Subject: Vehicle for moving and lining up tank shells

Hello,

We weld road-tank shells. Today two cranes carry each rolled shell between stations, and fitters lever it into line. We want a heavy-load scissor lift AGV that carries a shell, lifts it, lines it up with the next one and holds it steady for tacking. We need ten a year for our own plants and sister companies. It should be a mid-priced machine: solid, but no showpiece.

The usual shell is oval, 2,100 mm wide, 2,470 mm high, 5,550 mm long, with an 8 mm wall, and weighs 2.7 t. It travels standing on its flatter side. Round shells from 2,100 mm across must fit too. Rated payload is 5 t.

With the lift down, the shell's lowest line may be at most 1,050 mm above the floor. From there we need at least 650 mm of lift, in under a minute, with the shell level within 15 mm over its length. We also need at least 65 mm of powered sideways correction each way without moving the vehicle.

It must drive lengthways and sideways and turn on the spot, at 15 m/min or more. Without a shell, the vehicle may measure 3.9 m by 2.8 m and weigh 5.5 t. The floor is concrete with dips up to 8 mm, and carries the code tape that our other vehicles follow. There is grinding dust everywhere. Our chargers are 48 V, and a charge must last six hours, with the vehicle moving about a third of the time.

People work beside it, so EN 1570-1 and EN ISO 3691-4 apply. Fitters must be able to work safely under a raised lift.

We understand that you cut, form, weld, machine, heat-treat and paint in house, and can call on foundries, forges, moulders and the usual hydraulic, drive and electronics suppliers.

Regards,
Production engineering

The designer's answer:

**What the shell asks for**

The loaded vehicle weighs close to 10 t, or 97 kN. At 3 % rolling resistance it needs 2.9 kN of pull. The raised load is 5 t plus about 1.5 t of frame, cradles and arms, or 64 kN.

The oval shell's underside has a radius of 4,800 mm, so it is nearly flat. On bed rollers 300 mm either side of the middle the contact slopes only 3.5°, which resists 6 % of the weight sideways. Braking at 0.5 m/s² already uses 5 %. Rollers can carry this shell but can't steady it, so each cradle also gets two powered arms.

**Getting 750 mm of lift under a low shell**

Scissors standing on the 520 mm deck would put the lowered shell at 1,205 mm. I sink them 280 mm into a well between two side boxes, which brings it to 925 mm. Upright single-stage cylinders don't fit: from the well's floor to the shell is 685 mm, less than the stroke.

One long scissor with 2,800 mm arms would start at 6.7°, where the thrust along the floor is 8.6 times the load. Two in line with 1,400 mm arms start at 13.4°, where it is 4.2 times. They also stand under the two cradles, which are 2,600 mm apart. One upper frame joins them. Only the first scissor locates it lengthways; the second's top pins float 8 mm each way in slots.

**Lift forces**

At the bottom the load rises 4.2 mm per millimetre of cylinder. Four cylinders therefore push 64 × 4.2 / 4 = 67 kN each. An 80 mm bore at 18 MPa gives 90 kN. In normal lifting the torque on each inner arm is at most 11 kN m, or 78 MPa at the middle bore of a 150 × 40 mm S355 section.

A full stroke takes 3.9 L, which the 7 L/min pack could deliver in 34 s; at the planned 5 mm/s of cylinder speed it takes 39 s. A flow divider splits the oil and a draw-wire encoder watches each scissor. The safety controller shuts the holding valves at 5 mm of difference. If one pair is held while the other lowers, the held one takes 64 × 4.2 / 2 = 134 kN a cylinder, or 27 MPa, of the 28 they are rated for. The lowering scissor's weight, still to be added, may call for a higher rating.

**Two steered wheels and four castors**

Four steered drives would move in every direction, but they double the most expensive units. Two on a diagonal are enough to roll at 2.9 kN: 520 N m on a 150 mm radius is 3.5 kN each, 6.9 kN together. A 400 mm wheel would push the steering motor above the deck, so the wheel is 300 mm.

For steering, even if the whole wheel load rubbed at the tread's edges, 0.8 × 13.8 kN × 50 mm = 550 N m. The gearmotor, pinion and slewing ring give 640 N m.

Each unit hangs on a swing frame so that a dip under its wheel can't unload it. Four springs of 80 N/mm, compressed 38 mm, give 12 kN, and the unit's weight brings that to about 13.8 kN. At the full 20 mm of droop 7.4 kN remains. The springs' feet then stand 8 mm off their posts' middle, so the posts are only 30 mm thick in springs of 52 mm bore. Rated pull needs 3.5 / 0.6 = 5.8 kN.

The castors carry the rest. If the vehicle rocks onto two, each takes (97 − 27.6) / 2 = 35 kN, and 37 kN with the drive wheels in 8 mm dips, against a rating of 41 kN.

**Holding and shifting the shell**

Each cradle is a welded box whose two 15 mm cheeks carry the bed rollers, arms and cylinders. Its top dips 30 mm in the middle, which leaves 11 mm under a round shell of 2,100 mm. An arm cylinder of 63 mm bore at 16 MPa pushes 50 kN on a lever of at least 120 mm: 6 kN m, or about 9 kN at the tip roller. Braking a 5 t shell at 0.5 m/s² takes 2.5 kN sideways, at most 1.3 kN for each of the two arms that hold it back.

The cradle slides on four short 50 mm bars, each held on both sides of its bush. Friction at full load is about 0.15 × 27 kN = 4 kN. The 400 W gearmotor and 10 mm lead screw are rated at 10 kN. The screw's nut floats in forks, so it passes on thrust and no side load.

**Ten a year: plate, tube and bar**

At this volume patterns and press tools don't pay. Chassis, frame and cradles are laser-cut plate and sawn sections, mostly S355, welded and painted. The outer bands are single bent strips. Scissor arms are plasma-cut, then bored. Lugs and arms are bored first and welded on mandrels, so their pins have 0.25 mm of play and shim packs take up the plate tolerance. The slewing-ring seats are milled after welding, because welding would distort them.

The scissor pins are ground 42CrMo4 in graphite-plugged bronze bushes, which need no grease to collect dust. Cylinders, castors, slewing rings, gearmotors, ball screws, battery and controls are bought.

**Lines to a frame that moves**

One loop of two hoses and four cables runs from the well to the upper frame, with its slack in a bow in the well. Traction cables wind in a flat coil over each slewing ring, which allows ±120° of steering. Two cameras under the well read the code tape.

**Building it and working under it**

Panel fittings, bumpers and scanners go onto the painted chassis first, then chocks, castors and drive units. The scissors are assembled with their rollers and cylinders, run into the upper frame's tracks and pinned. The whole table is lowered into the well and pinned at its feet; then the foot guides are set on a gauge bar and screwed on. Cradles follow, then battery, controls and covers. A guide bar can be drawn singly to free the pins behind it.

For service, each foot roller has its own chock, which a lever at the end of the well turns in between the roller and a welded stop. The chock takes about 16 kN in plain compression, and a switch reports any chock that isn't parked.

**Check against the brief**

- Payload 5 t: met by calculation, at 67 of 90 kN a cylinder and 230 MPa in the centre shafts, where tempered 42CrMo4 yields at about 650; to be proved at 1.1 times the rating.
- Shells: met for the oval one and for round ones from 2,100 mm, where the arms close 7° of their spare 10°.
- Lowest line 925 mm (limit 1,050) and lift 750 mm (650 asked): met. Lift time 39 s of 60: met by calculation.
- Level: the 5 mm cut-off equals 11 mm over the shell's length; at the initial 21 mm/s the valves then have 0.09 s before it is 15 mm. Valve delay is to be tested; if it is longer, the cut-off must come down.
- Sideways correction ±75 mm (65 asked): met.
- Steady for tacking: not shown. Over a dip the unsprung castors let the chassis rock on its drive springs; how far has to be worked out, and may call for jacks.
- Speed 20 m/min (15 asked): met. Sideways travel and turning: to be tested. Swinging the castors across with 5 t takes an estimated 8.4 kN for about two seconds, above the drives' rated 6.9 kN but within their short peak of 12.7 kN. It stays open whether the motors stand the heat of repeated swings; if not, the controller must swing the castors along a curve.
- Size 3,460 mm over the bumpers and 2,492 mm over the hoist rings (3,900 and 2,800 allowed): met, with the cradles centred. Opened by 30°, the arms would reach about 2,870 mm and miss the 2.8 m, so a 17.5 mm spacer in each arm cylinder stops them 24° from the oval shell: 2 × (869 + 659 × sin 44.5° + 60) = 2,782 mm. Shifted opposite ways, the cradles add 150 mm and miss it: once the shell is off, the controller must centre them or close the arms.
- Own mass: budgeted at 4.5 t, and a sum of the pieces comes nearer 4.9 t. Both are under 5.5 t; to be weighed.
- Dips of 8 mm: met by calculation, with 20 mm of droop at each drive wheel. The castors are unsprung, so a dip under one of them rocks the chassis: a drive wheel lies 1.3 times as far from the rocking line, and 8 × 1.3 = 10 mm, which 9.7 mm of droop would miss. A dip under the wheel as well makes it 18 mm. The full 20 mm leaves 13.8 − 20 × 0.32 = 7.4 kN on the wheel. Rated pull sideways, with the swing pins then 220 mm up and 275 mm from the wheel, can take off another 3.5 × 220 / 275 = 2.8 kN. The wheel may then slip at rated pull, but its grip of 0.6 × 4.6 = 2.8 kN exceeds its 1.5 kN share of the rolling resistance; to be tested.
- Six hours at 48 V: 14.4 kWh allows a mean of 2.4 kW. Both traction motors at full power for a third of the time take 1 kW, plus lifting and standing loads; to be tested.
- Dust: seals and covers are fitted, and wipers on the ball screws; the guide bars' bushes still need wiper rings; to be tested.
- EN 1570-1: missed. The scissor arms pass each other and the tracks at 30 mm or more, and the lowered frame stays 53 mm above deck level, but the model has no skirt or trip bar round the scissors. Lowering relies on a held button and the scanners, which is the weakest point of the safety case and has to be assessed. Before release, trip bars under the edges of the upper frame and cradles must shut the holding valves. At most 20 mm deep, they leave toes 73 − 20 = 53 mm under the lowered beams; how far the frame still sinks is to be measured. Still to be worked out are their seats on the cradles' 6 mm walls and the way of their two-channel signal down to the safety controller, because the hose loop's entries are full.
- EN ISO 3691-4: scanners, contact edges and a two-channel stop are fitted; to be assessed.
- Work under the lift: four chocks are sized for the full payload, with 45 MPa in the chock and at most 164 MPa at the foot of its stop, both S355; to be proved in a load test.
- Mid price: not costed; the bought units have to be priced.

design.py (build123d, millimetres) builds the pieces and their assembly, and ends with product, the parts list, where each made piece names the folder of its shop programs. Its other words: bodies: what moves as one, the first standing still; joins: how the copies of a body hold; joints: a tree, each at 0 in the pose drawn; stops: copies that meet at the end of a range; loops: pins that close a linkage; couples: gears, screws, belts and cables; rolls: how it runs on the floor; springs: their two ends; cables: drawn only; order: each copy with the way it comes from, and how far; show: about six seconds of the product at work; along: threaded on before the wire is fixed; carries: the load of its use; yearly: how many are made in a year; spec: the ratings, loads, sizes and flows of such a product; drives: what moves each axis; tools: tool points with their payload. Part 1 of 5:

FILE: design.py
"""Heavy-load AGV: two side boxes on two steered drive wheels and four castors, two hydraulic scissor lifts in the well
between them, one upper frame, and two side-shifting cradles whose arms close on a tank shell."""

from functools import cache
from math import acos, asin, atan2, cos, degrees, dist, hypot, pi, radians, sin, sqrt, tan

from build123d import *


def polar(length, angle, start=(0, 0)):
    return (start[0] + length * cos(radians(angle)), start[1] + length * sin(radians(angle)))


def turn_until(point, level, pivot=(0, 0)):
    """The angle by which a point turns about the pivot until its second coordinate is level."""
    return abs(degrees(asin((level - pivot[1]) / dist(point, pivot)) - asin((point[1] - pivot[1]) / dist(point, pivot))))


def grid(xs, ys):
    return [(x, y) for x in xs for y in ys]


def corners(x, y):
    return grid((-x, x), (-y, y))


def circle_of(diameter, count, start=0):
    return [polar(diameter / 2, start + 360 * i / count) for i in range(count)]


# ---------------------------------------------------------------- sizes
CLEAR = {3: 3.2, 4: 4.5, 5: 5.5, 6: 6.6, 8: 9, 10: 11, 12: 13.5, 16: 17.5}  # clearance holes
PITCH = {3: 0.5, 4: 0.7, 5: 0.8, 6: 1, 8: 1.25, 10: 1.5, 12: 1.75, 16: 2, 20: 2.5, 24: 3}
CLIP = {30: (28.6, 1.5, 1.6), 40: (37.5, 1.75, 1.85), 50: (47, 2, 2.15)}  # DIN 471: groove, ring thickness, groove width
JIG_FIT, BEARING_FIT = 0.25, 0.02  # play of pins: in arms and lugs that are welded on a mandrel, in ball bearings
END_PLAY, LEAD, MOUTH = 0.5, 1, 0.8  # axial play; lead-in chamfers of pins and of bores
SHIM = 2.5  # packs of DIN 988 rings, chosen at assembly, take up the tolerance of rolled plate
PRESS, BEARING_PRESS = 0.045, 0.03  # mean interference of s6 bushes in H7 (it closes their bores by 0.04), and of bearings in P7
JIG = 6.6  # holes that hold a wide plate on the boring table and in the welding jig
THIN, PLATE, WEB, STOUT, THICK, HEAVY = 6, 8, 12, 15, 20, 25  # plate thicknesses

# Chassis
HALF_L, HALF_W, WELL, CORNER = 1700, 1200, 400, 70
DECK_Z, BAND_Z, LEDGE_Z, BELLY_Z = 520, 220, 150, 55
BEND_R = 16
BAND_T, COVER_T = 5, 4  # 22 mm devices clamp 6 at most; a cover weighs 22 kg at most
KICK_IN, KICK_CORNER = 25, 55  # how far the lower band stands back
SKIRT_IN, SKIRT_CORNER = 85, 150  # the scanner slot
LEDGE_IN, LEDGE_CORNER = 105, 155
BOX_Y = WELL + WEB  # the side box's room starts here
BOX_W = HALF_W - BAND_T - BOX_Y
BOX_MID = BOX_Y + BOX_W / 2
FLOOR_Z = BELLY_Z + PLATE
RIM_Z = DECK_Z - COVER_T - PLATE  # underside of the deck frame
FRAME_XS = (-805, -350, 350, 805)  # cross frames
SEAM_X, BAY_X = FRAME_XS[3], FRAME_XS[2]
SIDE_BAY_X = (SEAM_X + BAY_X) / 2
WELL_Z, WELL_FLOOR = 230, 10
WELL_TOP = WELL_Z + WELL_FLOOR
END_BEAM = (160, 80, 8)
DUCT, DUCT_Z, DUCT_YS = (100, 70, 20), 418, (500, 1100)  # cable ways in the side boxes
UNDER_WAY, UNDER_Z, UNDER_XS = (126, 76, 14), 150, (-450, -200, 200, 450)  # cable ways under the well
LOOP_X, HOSE_X = -70, 755  # where the hose loop and the lift hoses come through the well's floor
LOOP_BOW_X = 125  # the loop's slack for the top of the stroke bows out in the well, short of the lowered scissors
RIB_WAY, RIB_WAY_Z, WELL_WAY = (100, 64, 12), 65, (300, 70, 20)
STRIP_W, COVER_GAP, RIM_W = 20, 2, 35
SEAM_BAR_W, SEAM_NOTCH, SEAM_WEB, SEAM_CLEAT = 50, 24, 40, 100  # a T-bar under the middle seam; it unscrews to let the battery out
SEAM_BAR_L, SEAM_SEAL_T = BOX_W - 2 * (RIM_W - SEAM_NOTCH + 1), 3  # the covers squeeze the seal to 2
SEAM_SCREW_IN = RIM_W - SEAM_NOTCH / 2
SEAM_SCREWS = grid([0], (SEAM_SCREW_IN - BOX_W / 2, BOX_W / 2 - SEAM_SCREW_IN))
MID_COVER_L = SEAM_X - STRIP_W / 2 - 1.5 * COVER_GAP
MID_COVER_X = (MID_COVER_L + COVER_GAP) / 2
END_COVER_L = HALF_L - BAND_T - SEAM_X - STRIP_W / 2 - 2 * COVER_GAP
END_COVER_X = SEAM_X + STRIP_W / 2 + COVER_GAP + END_COVER_L / 2
COVER_W = BOX_W - 2 * COVER_GAP
MID_COVER_SCREWS = corners(MID_COVER_L / 2 - 90, COVER_W / 2 - 16)
STRIP_SCREWS = grid([0], (16 - COVER_W / 2, COVER_W / 2 - 16))
END_COVER_SCREWS = corners(END_COVER_L / 2 - 110, COVER_W / 2 - 16)
FINGER, MID_FINGER_X, END_FINGER_X = (32, 60), 282, 378
FINGER_XS = [s * (x + u * finger) for s in (-1, 1) for x, finger in ((MID_COVER_X, MID_FINGER_X), (END_COVER_X, END_FINGER_X)) for u in (-1, 1)]
CUP_D, CUP_H, CUP_T, CUP_R = 80, 24, 1.5, 6  # shuts each finger slot from below
BELLY, BELLY_SCREWS = (540, 890, 3), corners(220, 428)  # plates under the cables and hoses that cross the well
BELLY_XS = [i * (BELLY[0] + COVER_GAP) for i in (-1, 0, 1)]
BUMPER_W, BUMPER_H = 55, 46
RAIL_L, RAIL_XS, RAIL_Y, RAIL_SCREWS = 750, (-1180, -400, 400, 1180), 550, grid((-300, 0, 300), [0])  # the bumper's carriers
RAIL_STEM, RAIL_HEAD = (16, 3), (26, 8)  # width, and height over the kick rail
BUMPER_Z, BUMPER_LEAD = BELLY_Z + BUMPER_H / 2, 14
SCANNER_AT, SCANNER_D, SCANNER_HEAD = (1615, 1115), 76, 50
SCANNER, SCANNER_SCREWS = (80, 80, 95), corners(28, 20)  # the size of a Hokuyo UAM-05LP; its body stands up through the soffit
SCANNER_STAND, SCANNER_POSTS = 30, grid((-58, 58), [-25])
SCANNER_TOP = BAND_Z + PLATE + SCANNER_STAND
CORNER_POST_AT, CORNER_POST_D, CORNER_POST_WALL = (-1635, 1130), 32, 4

# Fittings on the band
PANEL_HOLE, PANEL_KEY = 22.3, (3.2, 24.1)  # IEC 60947-5-1: the hole, and its key recess
LEGEND, LEGEND_UP = (30, 48, 0.8), 9
LAMP_Z, STOP_Z = 335, 402
SCREEN_AT, SCREEN, SCREEN_CUT, SCREEN_SCREWS = (-45, 380), (200, 135), (166, 114), corners(92, 55)
BUTTON_XS, BUTTON_ZS = (92, 147), (440, 384, 328)
BUZZER_AT, SOCKET_AT, AERIAL_AT = (-407, 443), (-407, 333), (427, 310)
SOCKET, SOCKET_HOLE, SOCKET_SCREWS, AERIAL_HOLE = 80, 50, corners(32, 32), 12.5
HOIST_X, HOIST_Z, HOIST_PAD = 633, 382, (90, 25, 36)  # pad: width, thickness, and length below the ring
MAIN_SWITCH_AT, SWITCH_HOLE, SWITCH_SCREWS, SWITCH_FLANGE = (1610, -575), 50, circle_of(64, 4, 80), 6
SWITCH_PAD, SWITCH_SEAT = 100, 70  # the switch stands on a fixed pad, and the cover lifts off over its handle; the seat's reach beyond its axis
MAINS_Y, MAINS_ZS, MAINS_CLAMP, MAINS_CLAMP_XS = BOX_Y + 13, (456, 485), (30, 53, 26), (-1000, -1250, -1500)  # its two cables, on the well wall
MAINS_Z = sum(MAINS_ZS) / 2

# Castors
CASTOR_XS, CASTOR_D, CASTOR_H, CASTOR_TRAIL = (-635, 1315), 250, 320, 120
CASTOR_BOLTS, CASTOR_SEAT_W, RIB_H = corners(80, 90), 260, 120
CASTOR_ARCH = [(225, FLOOR_Z), (225, 180), (135, 275)]  # in the frame through which an inner castor swivels

# Drive units
DRIVE_X, DRIVE_Y = -1270, 750
WHEEL_D, WHEEL_W, HUB_D, WHEEL_BOLTS = 300, 100, 160, circle_of(188, 6, 30)
LEG_Y, LEG_R, LEG_BORE, LEG_BOLTS = 60, 108, 140, circle_of(172, 6)
TURNTABLE_Z, TURNTABLE_D, TURNTABLE_CABLE, TURNTABLE_JIG, SPIGOT = 308, 362, (0, 102), corners(110, 35), 3
MODULE, RING_TEETH, PINION_TEETH, BACKLASH = 4, 94, 20, 0.2
RING_Z, RING_H, RING_RACE, RING_BORE, RING_FIT = TURNTABLE_Z + HEAVY - SPIGOT, 44, 300, 240, 0.05
RING_BOLTS, RACE_BOLTS = circle_of(334, 8, 22.5), circle_of(270, 8, 22.5)
PINION_Y, PINION_W, PINION_BORE = MODULE * (RING_TEETH + PINION_TEETH) / 2, 36, 30
KEY = (8, 7, 32)  # DIN 6885 A
STEER_PILOT, STEER_BOLTS = 90, corners(54, 54)  # the pinion comes out with its motor, through the pilot bore
GUARD_T, GUARD_R, GUARD_HALF, GUARD_H, GUARD_FRONT = 3, 3, 50, 65, 40
SPRUNG_Z = RING_Z + RING_H - SPIGOT
SPRUNG_TOP = SPRUNG_Z + HEAVY
SWING_AT, SWING_X, SWING_R = (-275, 200), 225, 40  # the unit swings on the well wall: y and z of its pins, middle planes of its arms
SWING_IN, SWING_OUT, SWING_BACK, SWING_FRONT = SWING_X - THICK / 2, SWING_X + THICK / 2, -300, 180
SEAT_Z, SEAT_BAR_W, SEAT_BAR_X, SEAT_RIB_X = 280, 100, 300, 336
SHELF, SHELF_Z, SHELF_SLOT, SLOT_OFF = (90, 180), 307, (39, 25), -1.5  # the slots lie toward the swing pins, as the shelf moves out when it droops
POST_X, POST_Y = SWING_OUT + SHELF[0] / 2, SHELF[1] / 4
POSTS, POST_D, POST_BORE, POST_STEM, POST_STOP = corners(POST_X, POST_Y), 30, 14, 22, 57
SPRING_D, SPRING_WIRE, SPRING_L, SPRING_FREE, SPRING_COILS = 74, 11, 162, 200, 7.5
SPRING_Z, SPRING_SEAT = SHELF_Z + THICK - SPIGOT, SPRING_D + 2
CAP_SPIGOT, CAP_T = (50, 10), 8
POST_L = SPRING_Z + SPRING_L - CAP_SPIGOT[1] - SEAT_Z
DROOP = turn_until((SHELF[1] / 2, SHELF_Z), SEAT_Z, SWING_AT)  # 20 mm at the wheel, and 10 mm the other way
BUMP = turn_until((POST_Y + POST_D / 2, SEAT_Z + POST_STOP), SPRING_Z, SWING_AT)
STEER_STOP, STEER_TAB = 125, (30, 210)  # the controller steers to 120 degrees; then a tab of this width and reach meets a block

# Scissors
ARM_L, ARM_W, ARM_T = 1400, 150, 40
PIVOT_X, PIVOT_Z, RISE, STROKE = 1590, 320, 1000, 750
DROP = 675  # lowered, the retainers leave 53 over the deck for toes, the beams 73, and the cradles 142 for feet (EN 1570-1)
CENTRE_D, AXLE_D, EYE_D, BUSH_WALL, FLANGE = 60, 50, 40, 5, 5
INNER_BORES, OUTER_BORES = ((AXLE_D, d, AXLE_D + 2 * BUSH_WALL) for d in (CENTRE_D, CENTRE_D + 2 * BUSH_WALL))  # roller end, middle, fixed end
FLANGE_ROOM = FLANGE + END_PLAY
ARM_ROOM = FLANGE_ROOM + SHIM
SHEAR_GAP = 30  # between the arms, and from an arm to all that it passes sideways (EN 1570-1)
SPACER_L, SPACER_WALL = SHEAR_GAP - ARM_ROOM, 9
INNER_Y = 205  # middle planes of the arms
OUTER_Y = INNER_Y + ARM_T + SHEAR_GAP
SCISSOR_ANGLE = degrees(asin(RISE / ARM_L))
LOW_ANGLE, HIGH_ANGLE = (degrees(asin((RISE - DROP + lift) / ARM_L)) for lift in (0, STROKE))
SPAN = sqrt(ARM_L**2 - RISE**2)
CENTRE_X, CENTRE_Z, TOP_Z = PIVOT_X - SPAN / 2, PIVOT_Z + RISE / 2, PIVOT_Z + RISE
TUBE_D, TUBE_WALL, TIE_X = 114.3, 16, 530  # EN 10210
TUBE_HOLE = 115.8  # takes a tube that is 1% over size
LOCK_D, LOCK_DOG, LOCK_HOLE, LOCK_DEPTH, LOCK_ANGLE = 20, 15, 15.5, 8, -45  # a dog-point screw in the centre shaft's neutral plane keeps it still
FOOT_LUG, HEAD_LUG, HEAD_ANGLE = 115, 170, 30  # cylinder pins from the tubes' axes
RAM_Y, EYE_W, EYE_R = 104.5, 50, 40
LUG_YS = [RAM_Y + s * (EYE_W / 2 + 1 + THICK / 2) for s in (-1, 1)]
EYE_GRIP = EYE_W + 2 + 2 * THICK
PIVOT_LUG_T, PIVOT_LUG_H = 25, PIVOT_Z - WELL_TOP
PIVOT_LUG_OUT, PIVOT_LUG_IN = ARM_T / 2 + ARM_ROOM + PIVOT_LUG_T / 2, ARM_T / 2 + 2 + PIVOT_LUG_T / 2
PIVOT_GRIP = PIVOT_LUG_OUT + PIVOT_LUG_IN + PIVOT_LUG_T
KEEPER, KEEPER_BITE, KEEPER_SCREW = (100, 32, 10), 7, 34  # axle holder
LOCK_HEAD, LOCK_FLAT, PIN_STOP = 56, 22, (12, 6, 36)  # a flat on a pin's head lies against a welded stop
SWING_GRIP = 3 * THICK + 2 + ARM_ROOM
PIVOT_FLOAT = 8  # the second scissor's top pins lie in slots, so that only the first locates the frame along X
ROLLER_D, TRACK_PLAY = 100, 2  # top tracks are welded, and foot guides screwed on, over a gauge bar
TRACK_X, TRACK_L = 445, 590
TRACK_BAR, FOOT_GUIDE, TOP_TRACK = (70, PIVOT_Z - ROLLER_D / 2 - WELL_TOP), (70, 40), (70, 70, 12)
TRACK_Y, GUIDE_Z = OUTER_Y + ARM_T / 2 + SHEAR_GAP + TRACK_BAR[0] / 2, PIVOT_Z + ROLLER_D / 2 + TRACK_PLAY + FOOT_GUIDE[1] / 2
GUIDE_XS, GUIDE_HOLE, GUIDE_THREAD, GUIDE_WASHER = range(-260, 261, 130), 21, 30, (40, 17, 6)  # M16 through the well wall, with 2.5 to spare all round
RETAINER_W, RETAINER_T = 110, THICK
REST_Y, REST = 120, (100, 50, 6)  # under both webs of the cross members
LIMIT_Y, LIMIT_XS = WELL - FOOT_GUIDE[0] + 15, [round(PIVOT_X - TRACK_X - ARM_L * cos(radians(angle))) for angle in (LOW_ANGLE, HIGH_ANGLE)]  # lift limit switches in the foot guide

# Service props: flaps on shafts along the well walls, turned before the foot rollers by levers at the ends of the well
CHOCK_X, CHOCK_L, CHOCK_REACH = TRACK_X - TRACK_L / 2, 405, 47
CHOCK_IN, CHOCK_D, CHOCK_HOLE, CHOCK_PIN = 13, 16, 16.5, (4, 22)  # the shaft: from the wall, its diameter, its bearings and its spring pins
CHOCK_STOP, CHOCK_TAB = (75, 40), 50  # the stop's reach from the wall and over the shaft; its tab in the wall
LATCH_X, LATCH_SCREW_ZS, LATCH_THREAD = 1630, (-45, 45), 14  # the plate that carries the shaft's outer end
LATCH_R, LATCH_SENSE, LATCH_GAP, LATCH_PIN, LATCH_STROKE = 60, 33, 2, 6, 6
CHOCK_LEVER_X = LATCH_X + STOUT / 2 + LATCH_GAP + WEB / 2
CHOCK_PIN_XS = (LATCH_X - STOUT / 2 - 1 - CHOCK_PIN[0] / 2, CHOCK_LEVER_X)


def ram_length(angle):
    """Pin to pin of a lift cylinder with the arms at that angle to the floor."""
    a = ARM_L / 2 - FOOT_LUG
    return sqrt(a**2 + HEAD_LUG**2 - 2 * a * HEAD_LUG * cos(radians(2 * angle + HEAD_ANGLE)))


RAM_FOOT = polar(FOOT_LUG - ARM_L / 2, SCISSOR_ANGLE, (CENTRE_X, CENTRE_Z))
RAM_HEAD = polar(HEAD_LUG, 180 - SCISSOR_ANGLE - HEAD_ANGLE, (CENTRE_X, CENTRE_Z))
RAM_SLOPE = degrees(atan2(RAM_HEAD[1] - RAM_FOOT[1], RAM_HEAD[0] - RAM_FOOT[0]))
RAM_SHUT, RAM_OPEN, RAM_OUT = (ram_length(angle) for angle in (LOW_ANGLE, SCISSOR_ANGLE, HIGH_ANGLE))
RAM_BORE, RAM_ROD, RAM_D, RAM_NOSE, RAM_STROKE = 80, 50, 95, 80, 200

# Upper frame
BEAM = (60, 180, 8)
BEAM_Y, BEAM_Z = 360, TOP_Z - ROLLER_D / 2 - TRACK_PLAY
BEAM_IN, BEAM_OUT, BEAM_TOP = BEAM_Y - BEAM[0] / 2, BEAM_Y + BEAM[0] / 2, BEAM_Z + BEAM[1]
BEAM_HALF = PIVOT_X + PIVOT_LUG_H
CROSS_X, CROSS = 1280, (100, 80, 6)
SERVICE_Z, SERVICE_W = BEAM_Z + 40, 240
ARM_VALVE_Y, JUNCTION_Y = 170, -170

# Cradles
CRADLE_X, CRADLE_W, CRADLE_HALF, CRADLE_Z, CRADLE_TOP = 1300, 550, 1100, 1337, 1585
SHIFT, OVERTRAVEL = 75, 5
DIP, DIP_FLAT, DIP_ANGLE = 30, 128, 15  # the top is hollow between the bed rollers, for round shells from 2100 across
NOTCH_Y, NOTCH_Z = BEAM_OUT + SHIFT + OVERTRAVEL, BEAM_TOP + 10
CRADLE_IN = CRADLE_HALF - PLATE  # inner face of the end plates
BAR_X, BAR_Y, BAR_Z = 190, 247, BEAM_TOP + 48  # four guide bars, each held on both sides of its bush, from BAR_Y outward
BLOCK_FOOT, BLOCK_SHIM, BLOCK_SCREWS = 16, (140, THICK, 2), grid((-57, 57), [0])  # the guide blocks are screwed to the beams on shims
SHIFT_SWITCH_AT = (150, 1390)
END_SCREWS, END_COVER = [*grid(range(-171, 172, 114), (-90, 90)), *grid((-171, 171), [-20])], (470, 210, 3)
SHELL_L, SHELL_W, SHELL_H, SHELL_WALL, SHELL_Z = 5550, 2100, 2470, 8, 1600  # the load: an oval shell that stands on its flat side
SHELL_BOTTOM_R, SHELL_SIDE_R, SHELL_TOP_R, SHELL_CORNER_R, SHELL_SEAMS = 4800, 4000, 1500, 500, (680, 1950)
SHELL_SIDE_AT = (SHELL_W / 2 - SHELL_SIDE_R, 850)  # centre of a side's arc, from the shell's lowest line
BED_D, BED_W, BED_CORE, BED_Y = 150, 150, 120, 300
TIP_D, TIP_W, TIP_CORE = 120, 100, 92
TIP_BEARING, BED_BEARING, AXLE_HOLE = (30, 62, 16), (30, 72, 19), 30.3  # 6206-2RS, 6306-2RS; their axles stand still in cut holes
BED_AT = (BED_Y, SHELL_Z + SHELL_BOTTOM_R - sqrt((SHELL_BOTTOM_R + BED_D / 2) ** 2 - BED_Y**2))
JAW_W, JAW_D, JAW_L, JAW_REACH, JAW_LEAN, JAW_Z = 150, 110, 570, 655, 27, 1535
TIP_OFFSET, CAP_W = 75, 170  # the tip roller stands proud of the arm, toward the shell
JAW_SWING, JAW_BARE, JAW_CLOSE = 24, 30, 10  # from touching this shell: open, open without the cylinder's spacer, and further shut
TIP_Z = JAW_Z + JAW_REACH * cos(radians(JAW_LEAN)) + TIP_OFFSET * sin(radians(JAW_LEAN))
TIP_AT = (SHELL_SIDE_AT[0] + sqrt((SHELL_SIDE_R + TIP_D / 2) ** 2 - (SHELL_Z + SHELL_SIDE_AT[1] - TIP_Z) ** 2), TIP_Z)
JAW_AT = (TIP_AT[0] - JAW_REACH * sin(radians(JAW_LEAN)) + TIP_OFFSET * cos(radians(JAW_LEAN)), JAW_Z)
JAW_WEB_START, SENSOR_AT = 70, 530
CHEEK_IN = JAW_W / 2 + ARM_ROOM  # a shim pack lies inside each cheek, at arm, cylinder and bed roller
CHEEK_GRIP = 2 * (CHEEK_IN + STOUT)
LEVER, LEVER_ANGLE, LEVER_R = 148, -54, 38
LEVER_AT = polar(LEVER, LEVER_ANGLE - JAW_LEAN, JAW_AT)
CLAMP_AT, SMALL_D = (420, 1520), 30  # the arm cylinder's fixed pin
CLAMP_OUT, CLAMP_OPEN, CLAMP_SHUT = (dist(polar(LEVER, LEVER_ANGLE - JAW_LEAN - swing, JAW_AT), CLAMP_AT) for swing in (-JAW_CLOSE, 0, JAW_BARE))
CLAMP_SLOPE = degrees(atan2(LEVER_AT[1] - CLAMP_AT[1], LEVER_AT[0] - CLAMP_AT[0]))
CLAMP_BORE, CLAMP_ROD, CLAMP_D, CLAMP_NOSE, CLAMP_STROKE, CLAMP_SPACER = 63, 35, 75, 70, 100, 17.5  # the spacer lies at the cap
FORK_GAP, FORK_W, FORK_BOLTS = TIP_W + 6, 56, corners(42, 72)
FORK_H = JAW_REACH - JAW_L - WEB - PLATE
SCREW_OUT, SCREW_Z, SCREW_D, SCREW_LEAD = 75, 1506, 32, 10
SCREW_X = CRADLE_X - CRADLE_W / 2 - SCREW_OUT
GEARBOX_Y, SHIFT_D, SHIFT_PILOT, SHIFT_BOLTS = 60, 100, 80, corners(41, 41)
# Along the screw from the gearbox's flange: coupling, lock nut and thrust bearings, all in one bracket
STUB_D, STUB_L, STUB_KEY, JOURNAL_D = 20, 30, (6, 6, 22), 25  # DIN 6885 A
COUPLING_Z, COUPLING_L, LOCK_NUT_L, THRUST_L, THRUST_D = 14, 78, 18, 30, 42
JOURNAL_Z = COUPLING_Z + COUPLING_L
THRUST_Z = JOURNAL_Z + 2 + LOCK_NUT_L
BRACKET_L, BRACKET_SHIM = THRUST_Z + THRUST_L, (96, 28, 1)
BRACKET_FOOT, BRACKET_T = SCREW_OUT - STOUT - BRACKET_SHIM[2], 22
BRACKET_YS, BRACKET_ZS = (-37, 37), (30, 98)
BRACKET_BOLTS, BRACKET_PINS = grid(BRACKET_YS, BRACKET_ZS), grid(BRACKET_YS, [sum(BRACKET_ZS) / 2])
NUT_D, NUT_BOLTS = 50, circle_of(68, 4, 45)
CARRIER, CARRIER_T, EAR, NUT_FLOAT = 92, THICK - 0.3, 20, 2  # the nut floats across the screw, and its ears pass on thrust only

# Rubber entries that grip each hose and cable where it leaves a body
LOOP_ENTRY, LIFT_ENTRY, HOSE_ENTRY, FEED_ENTRY, TURNTABLE_ENTRY = (40, 170, 12), (40, 320, 12), (90, 20, 8), (24, 62, 8), (56, 24, 10)
LOOP_LINES, LIMIT_LANES = ((14, 40), (14, 22), (13, 4), (9, -13), (7, -27), (7, -40)), (56, 70)  # diameter and y
VENT_Y, ENCODER_LANE, CHOCK_LANE, COIL_LANE = 30, 12, 46, -15
RUN_Z, BRIDGE_X, ENTRY_Y, ENTRY_LANES = BEAM_TOP - 21, 755, 146, (-32, -16, 0, 16, 32)
FEED_AT, FEED_LINES = (122, 1504), ((9, -21), (9, -7), (5, 7), (5, 19))  # along the cradle: diameter and height over FEED_AT
TRACTION_D, TRACTION_LANES = 9, (-18, -6, 6, 18)
GROMMET_D, MOTOR_LEAD_Y = 20, -220
TIE_AT, TIE_D = (-70, 0, 1030), 34  # gathers the hose loop, but for the CAN lead
LOOP_TIED, LOOP_FAN = ((7, 7), (-7, 7), (-8, -7), (55, -13), (2, -13), (10, -9)), (2, -20, -34, 28, -10, 12)  # each line's place in the tie, and its x under the frame

# Equipment in the side boxes
BAY_Y = 750
BATTERY, BATTERY_BOLTS = (560, 580, 330), corners(298, 240)
CAMERA, CAMERA_X = (70, 70, 110), 1000  # under the well, reading the code tape on the floor
PACK_AT, PACK_BOLTS = (640, 770), corners(105, 40)
MANIFOLD_AT, MANIFOLD_L = (435, 800), 300
STAND_H, TRAY_T = 16, THIN
TRAY_Z = FLOOR_Z + STAND_H + TRAY_T
CONTROL_TRAY, POWER_TRAY = (620, 580), (390, 580)
CONTROL_FEET, POWER_FEET = (corners(w / 2 - 18, d / 2 - 18) for w, d in (CONTROL_TRAY, POWER_TRAY))
# Each unit: length, width and height of its case; it is screwed down through a foot at each end
PLC, SAFETY, RADIO, CONVERTER, TERMINALS = (200, 100, 90), (110, 100, 115), (110, 80, 40), (160, 100, 45), (420, 44, 48)
SERVO, CONTACTOR, FUSE, BUSBAR = (130, 70, 170), (80, 60, 85), (100, 40, 45), (260, 50, 40)
RELAY, RELAY_AT, BRAKE_RELAY_AT, CHARGER_AT = (70, 100, 115), (230, -150), (235, 114), (-20, 122)
FOOT_L, FOOT_T = 16, 4
PLC_AT, SAFETY_AT, RADIO_AT, CONVERTER_AT, TERMINALS_AT = (-150, -150), (80, -150), (200, 20), (-170, 20), (0, 190)
SERVO_ATS, CONTACTOR_AT, FUSE_AT, BUSBAR_AT = grid((-92, 92), (-190, -80)), (-80, 190), (80, 190), (0, 60)
BOARD, BOARD_AT, BOARD_HOLES, BOARD_STAND = (184, 98, 1.6), (28, 20), grid(range(-87, 88, 58), (-44, 44)), 10
BOARD_SUPPLY, BOARD_OUTPUTS, BOARD_INPUTS = (-73, 33), grid(range(-54, 75, 16), [33]), (10, -33)  # its terminals


def feet(case):
    return [(s * (case[0] + FOOT_L) / 2, 0) for s in (-1, 1)]


def shifted(places, by):
    return [(x + by[0], y + by[1]) for x, y in places]


CONTROL_SCREWS = [p for case, at in ((PLC, PLC_AT), (SAFETY, SAFETY_AT), (RELAY, RELAY_AT), (RELAY, BRAKE_RELAY_AT), (RADIO, RADIO_AT), (CONVERTER, CONVERTER_AT), (TERMINALS, TERMINALS_AT)) for p in shifted(feet(case), at)]
POWER_SCREWS = [p for case, at in (*((SERVO, at) for at in SERVO_ATS), (CONTACTOR, CONTACTOR_AT), (CONTACTOR, CHARGER_AT), (FUSE, FUSE_AT), (BUSBAR, BUSBAR_AT)) for p in shifted(feet(case), at)]
MANIFOLD_BOLTS = [(0, s * (MANIFOLD_L / 2 + 14)) for s in (-1, 1)]
BELLY_BOLTS = [p for x in BELLY_XS for p in shifted(BELLY_SCREWS, (x, 0))]


# ---------------------------------------------------------------- features
CUT = Mode.SUBTRACT
UP = (Align.CENTER, Align.CENTER, Align.MIN)


def holes(d, places):
    """Round holes in the open sketch."""
    with Locations(*places):
        Circle(d / 2, mode=CUT)


def windows(w, h, r, places):
    """Rounded windows in the open sketch."""
    with Locations(*places):
        RectangleRounded(w, h, r, mode=CUT)


def outline(points, mode=Mode.ADD):
    """A polygon in the open sketch, counter-clockwise whichever way it is given."""
    area = sum(a[0] * b[1] - b[0] * a[1] for a, b in zip(points, [*points[1:], points[0]]))
    Polygon(*(points if area > 0 else points[::-1]), align=None, mode=mode)


def mirrored(half):
    return [*half, *((-x, y) for x, y in reversed(half))]


def link(r0, r1, end):
    """Two eyes, at the origin and at end, joined by their tangents."""
    way, spread = degrees(atan2(end[1], end[0])), degrees(acos((r0 - r1) / hypot(*end)))
    outline([polar(r0, way + spread), polar(r0, way - spread), polar(r1, way - spread, end), polar(r1, way + spread, end)])
    Circle(r0)
    with Locations(end):
        Circle(r1)


def block(x0, x1, y0, y1, z0, z1, mode=Mode.ADD):
    with Locations((x0, y0, z0)):
        Box(x1 - x0, y1 - y0, z1 - z0, align=Align.MIN, mode=mode)


def rod(d, start, end, places=((0, 0),), plane=Plane.XY, mode=Mode.ADD):
    """Cylinders square to a plane, from start to end along its normal."""
    with Locations(*(plane.location * Pos(x, y, start) for x, y in places)):
        Cylinder(d / 2, end - start, align=UP, mode=mode)


def lead_in(part, *diameters):
    """Chamfers the mouths of those bores on the open part's top face."""
    top = part.faces().sort_by(Axis.Z)[-1]
    chamfer([e for wire in top.inner_wires() for e in wire.edges().filter_by(GeomType.CIRCLE) if round(2 * e.radius, 2) in diameters], MOUTH)


def turned(profile):
    """The half section (radius, z) of a round piece, for revolve."""
    with BuildSketch(Plane.XZ) as section:
        outline(profile)
    return section.sketch


def plan(inset, corner, y0, radius=0):
    """Half of the chassis in plan, from y0 outward, standing back by inset, with its two outer corners cut."""
    x, y = HALF_L - inset, HALF_W - inset
    with BuildSketch() as shape:
        outline(mirrored([(x, y0), (x, y - corner), (x - corner, y)]))
        if radius:
            fillet(shape.vertices().filter_by(lambda v: v.Y > y0 + 1), radius)
    return shape.sketch


def inside(inset, corner, y0, t=BAND_T):
    """What lies within a bent wall of that plan."""
    return plan(inset + t, corner - t * (2 - sqrt(2)), y0, BEND_R)


def bent_wall(inset, corner, y0, t=PLATE):
    with BuildSketch() as strip:
        add(plan(inset, corner, y0, BEND_R + t))
        add(inside(inset, corner, y0, t), mode=CUT)
    return strip.sketch


def keyed_hole():
    """The hole of a 22 mm device that is twisted."""
    with BuildSketch() as hole:
        Circle(PANEL_HOLE / 2)
        Rectangle(PANEL_KEY[0], PANEL_KEY[1] - PANEL_HOLE / 2, align=(Align.CENTER, Align.MIN))
    return hole.sketch


def keyway(key, floor, z):
    """The seat of a parallel key on the +X side of a shaft along Z."""
    with BuildSketch(Plane.YZ.offset(floor)) as seat:
        with Locations((0, z)):
            SlotOverall(key[2], key[0], rotation=90)
    extrude(seat.sketch, key[1], mode=CUT)


def hollow_section(w, h, wall):
    with BuildSketch() as section:
        RectangleRounded(w, h, 1.5 * wall)
        RectangleRounded(w - 2 * wall, h - 2 * wall, 0.5 * wall, mode=CUT)
    return section.sketch


def angle_section(w, h, wall):
    with BuildSketch() as section:
        outline([(0, 0), (w, 0), (w, wall), (wall, wall), (wall, h), (0, h)])
    return section.sketch


def gear(teeth):
    """Involute teeth of 20 degrees, the first on +X."""
    pitch = MODULE * teeth / 2
    base, root, tip = pitch * cos(radians(20)), pitch - 1.25 * MODULE, pitch + MODULE
    involute = lambda r: tan(acos(base / r)) - acos(base / r)
    half = lambda r: degrees((pi * MODULE / 2 - BACKLASH) / (2 * pitch) + involute(pitch) - involute(max(r, base)))
    start = max(base, root)
    radii = [start + (tip - start) * f for f in (0, 0.2, 0.45, 0.72, 1)]
    with BuildSketch() as wheel:
        with BuildLine():
            for i in range(teeth):
                a, step = 360 * i / teeth, 360 / teeth
                for s in (-1, 1):
                    Spline(*(polar(r, a + s * half(r)) for r in radii))
                    if start > root:
                        Line(polar(root, a + s * half(root)), polar(start, a + s * half(root)))
                ThreePointArc(polar(tip, a - half(tip)), polar(tip, a), polar(tip, a + half(tip)))
                ThreePointArc(polar(root, a + half(root)), polar(root, a + step / 2), polar(root, a + step - half(root)))
        make_face()
        if start > root:  # the hob's tip rounds the roots of a small wheel
            fillet(wheel.vertices().filter_by(lambda v: hypot(v.X, v.Y) < root + 0.01), 0.48 * MODULE)
    return wheel.sketch


# ---------------------------------------------------------------- chassis
CORNER_FACES = [Plane((s * (HALF_L - CORNER / 2), HALF_W - CORNER / 2, 0), x_dir=(-1, s, 0), z_dir=(s, 1, 0)) for s in (1, -1)]
SIDE_FACE = Plane((0, HALF_W, 0), x_dir=(-1, 0, 0), z_dir=(0, 1, 0))
BAND_HOLES = [(26, [(-HOIST_X, HOIST_Z), (HOIST_X, HOIST_Z)])]
PANEL_HOLES = [(PANEL_HOLE, [*grid(BUTTON_XS, BUTTON_ZS), BUZZER_AT]), (SOCKET_HOLE, [SOCKET_AT]), (AERIAL_HOLE, [AERIAL_AT])]
PANEL_DRILLED = [(CLEAR[4], shifted(SCREEN_SCREWS, SCREEN_AT)), (5, shifted(SOCKET_SCREWS, SOCKET_AT))]


def band(side_holes, screen):
    """The red outer wall of a side box, bent from one strip; z = 0 is its lower edge."""
    with BuildPart() as part:
        extrude(bent_wall(0, CORNER, WELL, BAND_T), DECK_Z - BAND_Z)
        for face in CORNER_FACES:
            rod(PANEL_HOLE, -BAND_T, 0, [(0, LAMP_Z - BAND_Z)], face, CUT)
            extrude(face.location * Pos(0, STOP_Z - BAND_Z) * keyed_hole(), -BAND_T, mode=CUT)
        for d, places in side_holes:
            rod(d, -BAND_T, 0, shifted(places, (0, -BAND_Z)), SIDE_FACE, CUT)
        if screen:
            with BuildSketch(SIDE_FACE):
                with Locations(*shifted([SCREEN_AT], (0, -BAND_Z))):
                    RectangleRounded(*SCREEN_CUT, 4)
            extrude(amount=-BAND_T, mode=CUT)
    return part.part


def make_rear_band():
    return band(BAND_HOLES, False)


def make_panel_band():
    return band(BAND_HOLES + PANEL_HOLES + PANEL_DRILLED, True)


def make_skirt():
    with BuildPart() as part:
        extrude(bent_wall(SKIRT_IN, SKIRT_CORNER, WELL), BAND_Z - LEDGE_Z)
    return part.part


KICK_FACES = [
    (Plane((0, HALF_W - KICK_IN, 0), x_dir=(-1, 0, 0), z_dir=(0, 1, 0)), RAIL_XS),
    (Plane((HALF_L - KICK_IN, 0, 0), x_dir=(0, 1, 0), z_dir=(1, 0, 0)), [RAIL_Y]),
    (Plane((KICK_IN - HALF_L, 0, 0), x_dir=(0, -1, 0), z_dir=(-1, 0, 0)), [-RAIL_Y]),
]


def rail_screws(places):
    return [p for u in places for p in shifted(RAIL_SCREWS, (u, BUMPER_Z - BELLY_Z))]


def make_kick_rail():
    with BuildPart() as part:
        extrude(bent_wall(KICK_IN, KICK_CORNER, 0), LEDGE_Z - PLATE - BELLY_Z)
        for face, places in KICK_FACES:
            rod(6, -PLATE, 0, rail_screws(places), face, CUT)
        rod(BUMPER_LEAD, -PLATE, 0, [(0, BUMPER_Z - BELLY_Z)], KICK_FACES[0][0], CUT)
    return part.part


def make_ledge():
    with BuildPart() as part:
        with BuildSketch():
            add(plan(KICK_IN, KICK_CORNER, 0, BEND_R + PLATE))
            add(plan(LEDGE_IN, LEDGE_CORNER, 0, BEND_R), mode=CUT)
        extrude(amount=PLATE)
    return part.part


SCANNER_PLACE = Pos(*SCANNER_AT) * Rot(0, 0, -45)  # +Y out of the corner


def make_soffit():
    with BuildPart() as part:
        with BuildSketch():
            add(inside(0, CORNER, BOX_Y))
            add(plan(LEDGE_IN, LEDGE_CORNER, BOX_Y, BEND_R), mode=CUT)
            with Locations(SCANNER_PLACE):
                windows(SCANNER[0] + 4, SCANNER[1] + 4, 6, [(0, 0)])
                holes(8, SCANNER_POSTS)
        extrude(amount=PLATE)
    return part.part


def make_scanner_plate():
    x, y = SCANNER_POSTS[1]
    with BuildPart() as part:  # the scanner hangs under it
        with BuildSketch() as plate:
            outline(mirrored([(x + 13, y - 15), (x + 13, y + 15), (SCANNER[0] / 2, SCANNER[1] / 2 - 8)]))
            fillet(plate.vertices(), 5)
            holes(CLEAR[8], SCANNER_POSTS)
            holes(CLEAR[5], SCANNER_SCREWS)
        extrude(amount=THIN)
    return part.part


def make_corner_post():
    with BuildPart() as part:
        with BuildSketch():
            Circle(CORNER_POST_D / 2)
            Circle(CORNER_POST_D / 2 - CORNER_POST_WALL, mode=CUT)
        extrude(amount=BAND_Z - LEDGE_Z)
    return part.part


def cross_frame(arch):
    """One plate across the whole width: bulkhead of both side boxes, and beam under the well"""
    kick, ledge, wall = HALF_W - KICK_IN - PLATE, HALF_W - LEDGE_IN, HALF_W - BAND_T
    with BuildPart() as part:
        with BuildSketch() as plate:
            outline(mirrored([(kick, FLOOR_Z), (kick, LEDGE_Z - PLATE), (ledge, LEDGE_Z - PLATE), (ledge, BAND_Z + PLATE), (wall, BAND_Z + PLATE), (wall, RIM_Z), (BOX_Y, RIM_Z), (BOX_Y, WELL_Z)]))
            windows(*DUCT, [(s * y, DUCT_Z) for s in (-1, 1) for y in DUCT_YS])
            windows(*WELL_WAY, [(0, UNDER_Z)])
            if arch:
                outline(shifted(mirrored(CASTOR_ARCH), (BOX_MID, 0)), CUT)
                fillet(plate.vertices().filter_by(lambda v: abs(v.X - BOX_MID) < CASTOR_ARCH[0][0] + 1 and v.Y > FLOOR_Z + 1), 40)
        extrude(amount=WEB / 2, both=True)
    return part.part


def make_cross_frame():
    return cross_frame(False)


def make_arched_frame():
    return cross_frame(True)


def make_well_wall():
    ledge, skirt, end = HALF_L - LEDGE_IN, HALF_L - SKIRT_IN - PLATE, HALF_L - BAND_T
    with BuildPart() as part:
        with BuildSketch():
            outline(mirrored([(ledge, FLOOR_Z), (ledge, LEDGE_Z), (skirt, LEDGE_Z), (skirt, BAND_Z), (end, BAND_Z), (end, DECK_Z)]))
            with Locations(*grid(FRAME_XS, [WELL_Z])):  # slots over the cross frames
                Rectangle(WEB + 0.5, WELL_Z, align=(Align.CENTER, Align.MAX), mode=CUT)
            windows(*UNDER_WAY, grid(UNDER_XS, [UNDER_Z]))
            holes(GUIDE_HOLE, mirrored(shifted(grid(GUIDE_XS, [GUIDE_Z]), (TRACK_X, 0))))
            with Locations(*mirrored([(CHOCK_X - HEAVY / 2, PIVOT_Z)])):  # for the tabs of the chock stops
                Rectangle(HEAVY + 1, CHOCK_TAB + 1, mode=CUT)
            holes(CLEAR[6], mirrored(shifted(grid([LATCH_X], LATCH_SCREW_ZS), (0, PIVOT_Z))))
            holes(8, grid(MAINS_CLAMP_XS, [MAINS_Z]))
        extrude(amount=WEB / 2, both=True)
    return part.part


ENCODER_CASE = (80, 70, 90)


def make_well_floor():
    with BuildPart() as part:
        with BuildSketch():
            Rectangle(2 * (HALF_L - BAND_T), 2 * WELL)
            windows(*LOOP_ENTRY, [(LOOP_X, 0)])
            windows(*LIFT_ENTRY, [(-HOSE_X, 0), (HOSE_X, 0)])
            holes(5, [(s * x, s * y) for s in (-1, 1) for x, y in shifted(feet(ENCODER_CASE), (CROSS_X, 0)) + shifted(feet(CAMERA), (CAMERA_X, 0))])
        extrude(amount=WELL_FLOOR)
    return part.part


def make_end_beam():
    with BuildPart() as part:
        extrude(hollow_section(*END_BEAM), WELL, both=True)
    return part.part


def make_floor_rib():
    """Under the well's floor; it carries two rest posts' load to the well walls"""
    with BuildPart() as part:
        with BuildSketch():
            Rectangle(WEB, RIB_H)
        extrude(amount=WELL, both=True)
    return part.part


def bay_floor(tapped):
    """Floor of a side box's two equipment bays"""
    with BuildPart() as part:
        with BuildSketch():
            x0, x1, y0, y1 = -BAY_X - 2 * WEB, SEAM_X + 2 * WEB, WELL - WEB, HALF_W - KICK_IN - PLATE
            outline([(-x1, y0), (x1, y0), (x1, y1), (x0, y1), (x0, BELLY[1] / 2), (-x1, BELLY[1] / 2)])
            holes(8, [(x, y) for x, y in BELLY_BOLTS if y > 0])
            for d, places in tapped:
                holes(d, places)
        extrude(amount=PLATE)
    return part.part


POWER_BOLTS = [*shifted(BATTERY_BOLTS, (0, BAY_Y)), *shifted(PACK_BOLTS, PACK_AT), *shifted(MANIFOLD_BOLTS, MANIFOLD_AT)]
TRAY_BOLTS = [*shifted(CONTROL_FEET, (0, BAY_Y)), *shifted(POWER_FEET, (SIDE_BAY_X, BAY_Y))]


def make_battery_floor():
    return bay_floor([(8, POWER_BOLTS)])


def make_control_floor():
    return bay_floor([(8, TRAY_BOLTS)])


COVER_SCREWS = [p for s in (-1, 1) for places, x in ((MID_COVER_SCREWS, MID_COVER_X), (STRIP_SCREWS, SEAM_X), (END_COVER_SCREWS, END_COVER_X)) for p in shifted(places, (s * x, BOX_MID))]


def make_deck_frame():
    """Carries the covers flush with the walls; one opening over each bay"""
    end = HALF_L - BAND_T - RIM_W
    with BuildPart() as part:
        with BuildSketch():
            add(inside(0, CORNER, BOX_Y))
            for x0, x1 in ((-end, -SEAM_X - RIM_W), (20 - SEAM_X, -BAY_X - 20), (20 - BAY_X, BAY_X - 20), (BAY_X + 20, SEAM_X - 20), (SEAM_X + RIM_W, end)):
                windows(x1 - x0, BOX_W - 2 * RIM_W, 40, [((x0 + x1) / 2, BOX_MID)])
            windows(SEAM_BAR_W + 2, SEAM_BAR_L + 2, 2, [(0, BOX_MID)])
            holes(CUP_D + 14, grid(FINGER_XS, [BOX_MID]))
            holes(5, COVER_SCREWS)
        extrude(amount=PLATE)
    return part.part


SINK = {5: 11.2, 6: 13.44}  # ISO 10642


def sunk_holes(d, top, places):
    with Locations(*((x, y, top) for x, y in places)):
        CounterSinkHole(CLEAR[d] / 2, SINK[d] / 2, counter_sink_angle=90)


def make_deck_strip():
    with BuildPart() as part:
        with BuildSketch():
            Rectangle(STRIP_W, COVER_W)
        extrude(amount=COVER_T)
        sunk_holes(5, COVER_T, STRIP_SCREWS)
    return part.part


def make_seam_cleat():
    """Bridges a notch of the deck frame from below; y = 0 is the wall"""
    with BuildPart() as part:
        with BuildSketch():
            Rectangle(SEAM_CLEAT, RIM_W, align=(Align.CENTER, Align.MIN))
            holes(5, [(0, SEAM_SCREW_IN)])
        extrude(amount=PLATE)
    return part.part


def make_seam_bar():
    """With its web it sags 0.5 at 80 MPa under a step of 1.5 kN"""
    with BuildPart() as part:
        with BuildSketch():
            RectangleRounded(SEAM_BAR_W, SEAM_BAR_L, 3)
        extrude(amount=THIN)
        sunk_holes(5, THIN, SEAM_SCREWS)
    return part.part


def make_seam_web():
    half = BOX_W / 2 - RIM_W - 5
    with BuildPart() as part:
        with BuildSketch():
            outline(mirrored([(half, 0), (half, -10), (half - 60, -SEAM_WEB)]))
        extrude(amount=THIN / 2, both=True)
    return part.part


def make_switch_seat():
    """Welded under the deck frame's corner; the origin is the switch's axis, +X toward the end and +Y toward the well"""
    x, y = HALF_L - BAND_T - MAIN_SWITCH_AT[0], -BOX_Y - MAIN_SWITCH_AT[1]
    with BuildPart() as part:
        with BuildSketch() as plate:
            outline([(-SWITCH_SEAT, -SWITCH_SEAT), (x, -SWITCH_SEAT), (x, y), (-SWITCH_SEAT, y)])
            fillet(plate.vertices().sort_by(Axis((0, 0, 0), (1, 1, 0)))[0], SWITCH_SEAT - 10)
            holes(SWITCH_PAD - 20, [(0, 0)])
        extrude(amount=THIN)
    return part.part


def make_switch_pad():
    with BuildPart() as part:  # flush with the deck
        with BuildSketch():
            Circle(SWITCH_PAD / 2)
            holes(SWITCH_HOLE, [(0, 0)])
            holes(5, SWITCH_SCREWS)
        extrude(amount=DECK_Z - RIM_Z)
    return part.part


def cover(length, screws, finger_x, cut_corner=0, switch=()):
    with BuildPart() as part:
        with BuildSketch() as sheet:
            Rectangle(length, COVER_W)
            if cut_corner:
                chamfer(sheet.vertices().sort_by(Axis((0, 0, 0), (cut_corner, 1, 0)))[-1], CORNER - 4)
            windows(*FINGER, 6, [(-finger_x, 0), (finger_x, 0)])
            if switch:
                holes(SWITCH_PAD + 2 * COVER_GAP, [switch])
        extrude(amount=COVER_T)
        sunk_holes(5, COVER_T, screws)
    return part.part

def make_finger_cup():
    """z = 0 is the inside of its bottom"""
    with BuildPart() as part:
        with BuildSketch(Plane.XZ):
            for grow, mode in ((CUP_T, Mode.ADD), (0, CUT)):
                with Locations((0, CUP_H)):
                    RectangleRounded(CUP_D + 2 * grow, 2 * (CUP_H + grow), CUP_R + grow, mode=mode)
            with Locations((0, CUP_H)):
                Rectangle(CUP_D, CUP_D, align=(Align.MIN, Align.MAX), mode=Mode.INTERSECT)
        revolve(axis=Axis.Z)
    return part.part


def make_belly_plate():
    with BuildPart() as part:
        with BuildSketch():
            RectangleRounded(*BELLY[:2], 6)
            holes(CLEAR[8], BELLY_SCREWS)
        extrude(amount=BELLY[2])
    return part.part


def make_middle_cover():
    return cover(MID_COVER_L, MID_COVER_SCREWS, MID_FINGER_X)


def make_castor_cover():
    return cover(END_COVER_L, END_COVER_SCREWS, END_FINGER_X, 1)


def make_drive_cover():
    return cover(END_COVER_L, END_COVER_SCREWS, END_FINGER_X, -1)


def make_switch_cover():
    return cover(END_COVER_L, END_COVER_SCREWS, END_FINGER_X, -1, (END_COVER_X - MAIN_SWITCH_AT[0], -MAIN_SWITCH_AT[1] - BOX_MID))


def make_hoist_pad():
    width, thickness, below = HOIST_PAD
    with BuildPart() as part:  # reaches up to the deck frame, which takes the ring's moment
        with BuildSketch():
            outline(mirrored([(width / 2, -below), (width / 2, RIM_Z - HOIST_Z)]))
            holes(24, [(0, 0)])
        extrude(amount=thickness)
    return part.part


def make_castor_seat():
    with BuildPart() as part:
        with BuildSketch():
            Rectangle(CASTOR_SEAT_W, BOX_W)
            holes(CLEAR[16], CASTOR_BOLTS)
        extrude(amount=THICK)
    return part.part


def make_seat_bar():
    with BuildPart() as part:  # carries two of a drive unit's spring posts
        with BuildSketch():
            Rectangle(SEAT_BAR_W, BOX_W)
            holes(12, shifted(POSTS[2:], (-SEAT_BAR_X, DRIVE_Y - BOX_MID)))
        extrude(amount=THICK)
    return part.part


def make_seat_rib():
    with BuildPart() as part:
        with BuildSketch():
            Rectangle(BOX_W, RIB_H, align=(Align.CENTER, Align.MIN))
            windows(*RIB_WAY, [(DUCT_YS[0] - BOX_MID, RIB_WAY_Z)])
        extrude(amount=WEB / 2, both=True)
    return part.part


def make_track_bar():
    with BuildPart() as part:
        with BuildSketch():
            Rectangle(*TRACK_BAR)
        extrude(amount=TRACK_L / 2, both=True)
    return part.part


GUIDE_BACK = Plane.YZ.offset(FOOT_GUIDE[0] / 2)
GUIDE_SWITCHES = grid([LIMIT_Y - WELL + FOOT_GUIDE[0] / 2], LIMIT_XS)


def make_foot_guide():
    """Keeps the foot roller on its track; +X is the face on the well wall"""
    with BuildPart() as part:
        with BuildSketch():
            Rectangle(*FOOT_GUIDE)
        extrude(amount=TRACK_L / 2, both=True)
        rod(16, -GUIDE_THREAD, 0, grid([0], GUIDE_XS), GUIDE_BACK, CUT)
        rod(12, -FOOT_GUIDE[1] / 2, FOOT_GUIDE[1] / 2, GUIDE_SWITCHES, Plane.XZ, CUT)
    return part.part


def make_chock():
    """Parked, it hangs behind the roller; x runs along the vehicle, and y = 0 is its shaft's axis"""
    with BuildPart() as part:
        with BuildSketch():
            with Locations((END_PLAY, -CHOCK_REACH)):
                Rectangle(CHOCK_L, CHOCK_REACH - CHOCK_D / 2, align=Align.MIN)
        extrude(amount=STOUT / 2, both=True)
    return part.part


def make_chock_shaft():
    """z = 0 is the stop's face"""
    with BuildPart() as part:
        rod(CHOCK_D, -HEAVY, CHOCK_LEVER_X + WEB - CHOCK_X)
        rod(CHOCK_PIN[0], -CHOCK_D, CHOCK_D, shifted(grid([0], CHOCK_PIN_XS), (0, -CHOCK_X)), Plane.YZ, CUT)
    return part.part


def make_chock_stop():
    """Takes the set chock's thrust. Here and on latch plate and lever the origin is the shaft's axis, +X toward the wall and +Y up"""
    inner, top, floor, tab = CHOCK_IN - CHOCK_STOP[0], CHOCK_STOP[1], WELL_TOP - PIVOT_Z, CHOCK_TAB / 2
    with BuildPart() as part:
        with BuildSketch():
            outline([(inner, floor), (CHOCK_IN, floor), (CHOCK_IN, -tab), (CHOCK_IN + WEB, -tab), (CHOCK_IN + WEB, tab), (CHOCK_IN, tab), (CHOCK_IN, top), (inner + 15, top), (inner, top - 15)])
            holes(CHOCK_HOLE, [(0, 0)])
        extrude(amount=HEAVY / 2, both=True)
    return part.part


PARKED, SET = 225, 135  # the lever's two directions
LATCH_AT, LATCH_SWITCH_AT = polar(LATCH_R, PARKED), polar(LATCH_SENSE, PARKED)
LATCH_BACK = Plane.YZ.offset(CHOCK_IN)


def make_latch_plate():
    half = LATCH_R + 5
    with BuildPart() as part:
        with BuildSketch() as plate:
            outline([(CHOCK_IN, -half), (CHOCK_IN, half), (-LATCH_R - 12, half), (-LATCH_R - 12, -half)])
            fillet(plate.vertices().group_by(Axis.X)[0], 40)
            holes(CHOCK_HOLE, [(0, 0)])
            holes(LATCH_PIN + 0.5, [LATCH_AT, polar(LATCH_R, SET)])
            holes(12, [LATCH_SWITCH_AT])
        extrude(amount=STOUT / 2, both=True)
        rod(6, -LATCH_THREAD, 0, grid(LATCH_SCREW_ZS, [0]), LATCH_BACK, CUT)
    return part.part


LEVER_HUB, LEVER_BORE = CHOCK_IN - 1, CHOCK_D + 0.1
LEVER_CROSS = Plane((0, 0, 0), x_dir=(0, 0, 1), z_dir=(*polar(1, PARKED + 90), 0))


def make_chock_lever():
    """A quadrant; at each end of the quarter turn one of its corners meets the wall"""
    with BuildPart() as part:
        with BuildSketch():
            outline([(LEVER_HUB, 0), (CHOCK_IN, -40), polar(16, PARKED + 60, LATCH_AT), polar(16, PARKED - 60, LATCH_AT), (-40, CHOCK_IN), (0, LEVER_HUB)])
            Circle(LEVER_HUB)
            with Locations(LATCH_AT):
                Circle(16)
            holes(LEVER_BORE, [(0, 0)])
            holes(12, [LATCH_AT])
        extrude(amount=WEB / 2, both=True)
        rod(CHOCK_PIN[0], -2 * LEVER_HUB, 2 * LEVER_HUB, plane=LEVER_CROSS, mode=CUT)
    return part.part


def make_rest_post():
    with BuildPart() as part:  # a cross member of the lowered frame sits on it, 255 in from the deck's edge
        extrude(hollow_section(*REST), BEAM_TOP - CROSS[1] - DROP - WELL_TOP)
    return part.part


def keeper_screws(d):
    """Tapped holes of the axle holder of a pin of diameter d, on its -Y side."""
    return grid((-KEEPER_SCREW, KEEPER_SCREW), [KEEPER_BITE - d / 2 - KEEPER[1] / 2])


def make_pivot_lug():
    with BuildPart() as part:
        with BuildSketch():
            outline(mirrored([(70, -PIVOT_LUG_H), (55, 0)]))
            Circle(55)
            holes(AXLE_D, [(0, 0)])
            holes(10, keeper_screws(AXLE_D))
        extrude(amount=PIVOT_LUG_T / 2, both=True)
        lead_in(part, AXLE_D)
    return part.part


def make_float_lug():
    """Its pin floats along Y, and the axle holder lies along the slot. Rated load presses the pin on the slot's flank with 600 MPa, of 890 allowed"""
    with BuildPart() as part:
        with BuildSketch() as plate:
            outline(mirrored([(70, -PIVOT_LUG_H), (55, 0), (55, 55 + PIVOT_FLOAT)]))
            fillet(plate.vertices().group_by(Axis.Y)[-1], 40)
            SlotCenterToCenter(2 * PIVOT_FLOAT, AXLE_D, rotation=90, mode=CUT)
            holes(10, mirrored([(y, x) for x, y in keeper_screws(AXLE_D)]))
        extrude(amount=PIVOT_LUG_T / 2, both=True)
        chamfer(part.faces().sort_by(Axis.Z)[-1].inner_wires().sort_by(SortBy.LENGTH)[-1].edges(), MOUTH)
    return part.part


# ---------------------------------------------------------------- drive unit
def make_sprung_plate():
    """Its underside is up: the recess centres the slewing race, and is cut with the steering gearbox's pilot."""
    with BuildPart() as part:
        with BuildSketch():
            outline(mirrored([(SWING_OUT, SWING_BACK), (SWING_OUT, SWING_FRONT), (80, PINION_Y + 75)]))
            holes(RING_BORE, [(0, 0)])
            holes(CLEAR[12], RACE_BOLTS)
            holes(STEER_PILOT, [(0, PINION_Y)])
            holes(8, shifted(STEER_BOLTS, (0, PINION_Y)))
            holes(JIG, corners(RING_RACE / 2, RING_RACE / 2))
        extrude(amount=HEAVY)
        rod(RING_RACE, HEAVY - SPIGOT, HEAVY, mode=CUT)
        lead_in(part, RING_RACE, STEER_PILOT)
    return part.part


def make_swing_arm():
    y, z = SWING_AT
    with BuildPart() as part:
        with BuildSketch():
            outline([(y - SWING_R, z), (SWING_BACK, SPRUNG_Z), (SWING_FRONT, SPRUNG_Z), (SWING_FRONT, SEAT_Z), (y + 2 * SWING_R, SEAT_Z), (y + SWING_R, z)])
            with Locations(SWING_AT):
                Circle(SWING_R)
            holes(EYE_D + 2 * BUSH_WALL, [SWING_AT])
            holes(JIG, grid((y + 15, y + 95), [SPRUNG_Z - 60]))
        extrude(amount=THICK / 2, both=True)
        lead_in(part, EYE_D + 2 * BUSH_WALL)
    return part.part


def make_swing_web():
    with BuildPart() as part:
        with BuildSketch():
            outline(mirrored([(SWING_IN, SEAT_Z - 10), (SWING_IN, SPRUNG_Z)]))
        extrude(amount=WEB / 2, both=True)
    return part.part


def make_swing_lug():
    reach = DRIVE_Y + SWING_AT[0] - BOX_Y
    with BuildPart() as part:
        with BuildSketch():
            outline([(0, SWING_R), (-reach, SWING_R + 10), (-reach, -SWING_R - 10), (0, -SWING_R)])
            Circle(SWING_R)
            holes(EYE_D, [(0, 0)])
        extrude(amount=THICK / 2, both=True)
        lead_in(part, EYE_D)
    return part.part


SHELF_SEATS = grid((-POST_Y, POST_Y), [0])


def make_spring_shelf():
    """Two springs stand in its recesses; their posts pass through it without touching."""
    with BuildPart() as part:
        with BuildSketch():
            Rectangle(*SHELF, rotation=90)
            with Locations(*shifted(SHELF_SEATS, (SLOT_OFF, 0))):
                SlotOverall(*SHELF_SLOT, mode=CUT)
        extrude(amount=THICK)
        rod(SPRING_SEAT, THICK - SPIGOT, THICK, SHELF_SEATS, mode=CUT)
        lead_in(part, SPRING_SEAT)
    return part.part


def make_steering_stop():
    width, reach = STEER_TAB
    near, far = (polar(r, STEER_STOP - 90, polar(width / 2, STEER_STOP)) for r in (reach - 15, reach + 4))
    with BuildPart() as part:
        with BuildSketch():
            outline([near, far, (SWING_IN, far[1]), (SWING_IN, SWING_FRONT - 10), (near[0] - 15, SWING_FRONT - 10)])
        extrude(amount=STOUT / 2, both=True)
    return part.part


def make_turntable():
    """Its spigot centres the slewing gear; the seat round it is faced after welding."""
    with BuildPart() as part:
        with BuildSketch():
            Circle(TURNTABLE_D / 2)
            Rectangle(*STEER_TAB, align=(Align.CENTER, Align.MAX))
            holes(CLEAR[12], RING_BOLTS)
        extrude(amount=HEAVY - SPIGOT)
        rod(RING_RACE, 0, HEAVY)
        chamfer(part.edges().sort_by(Axis.Z)[-1], MOUTH)
        with BuildSketch():
            with Locations(TURNTABLE_CABLE):
                RectangleRounded(*TURNTABLE_ENTRY)
            with Locations(*TURNTABLE_JIG):
                Circle(JIG / 2)
        extrude(amount=HEAVY, mode=CUT)
    return part.part
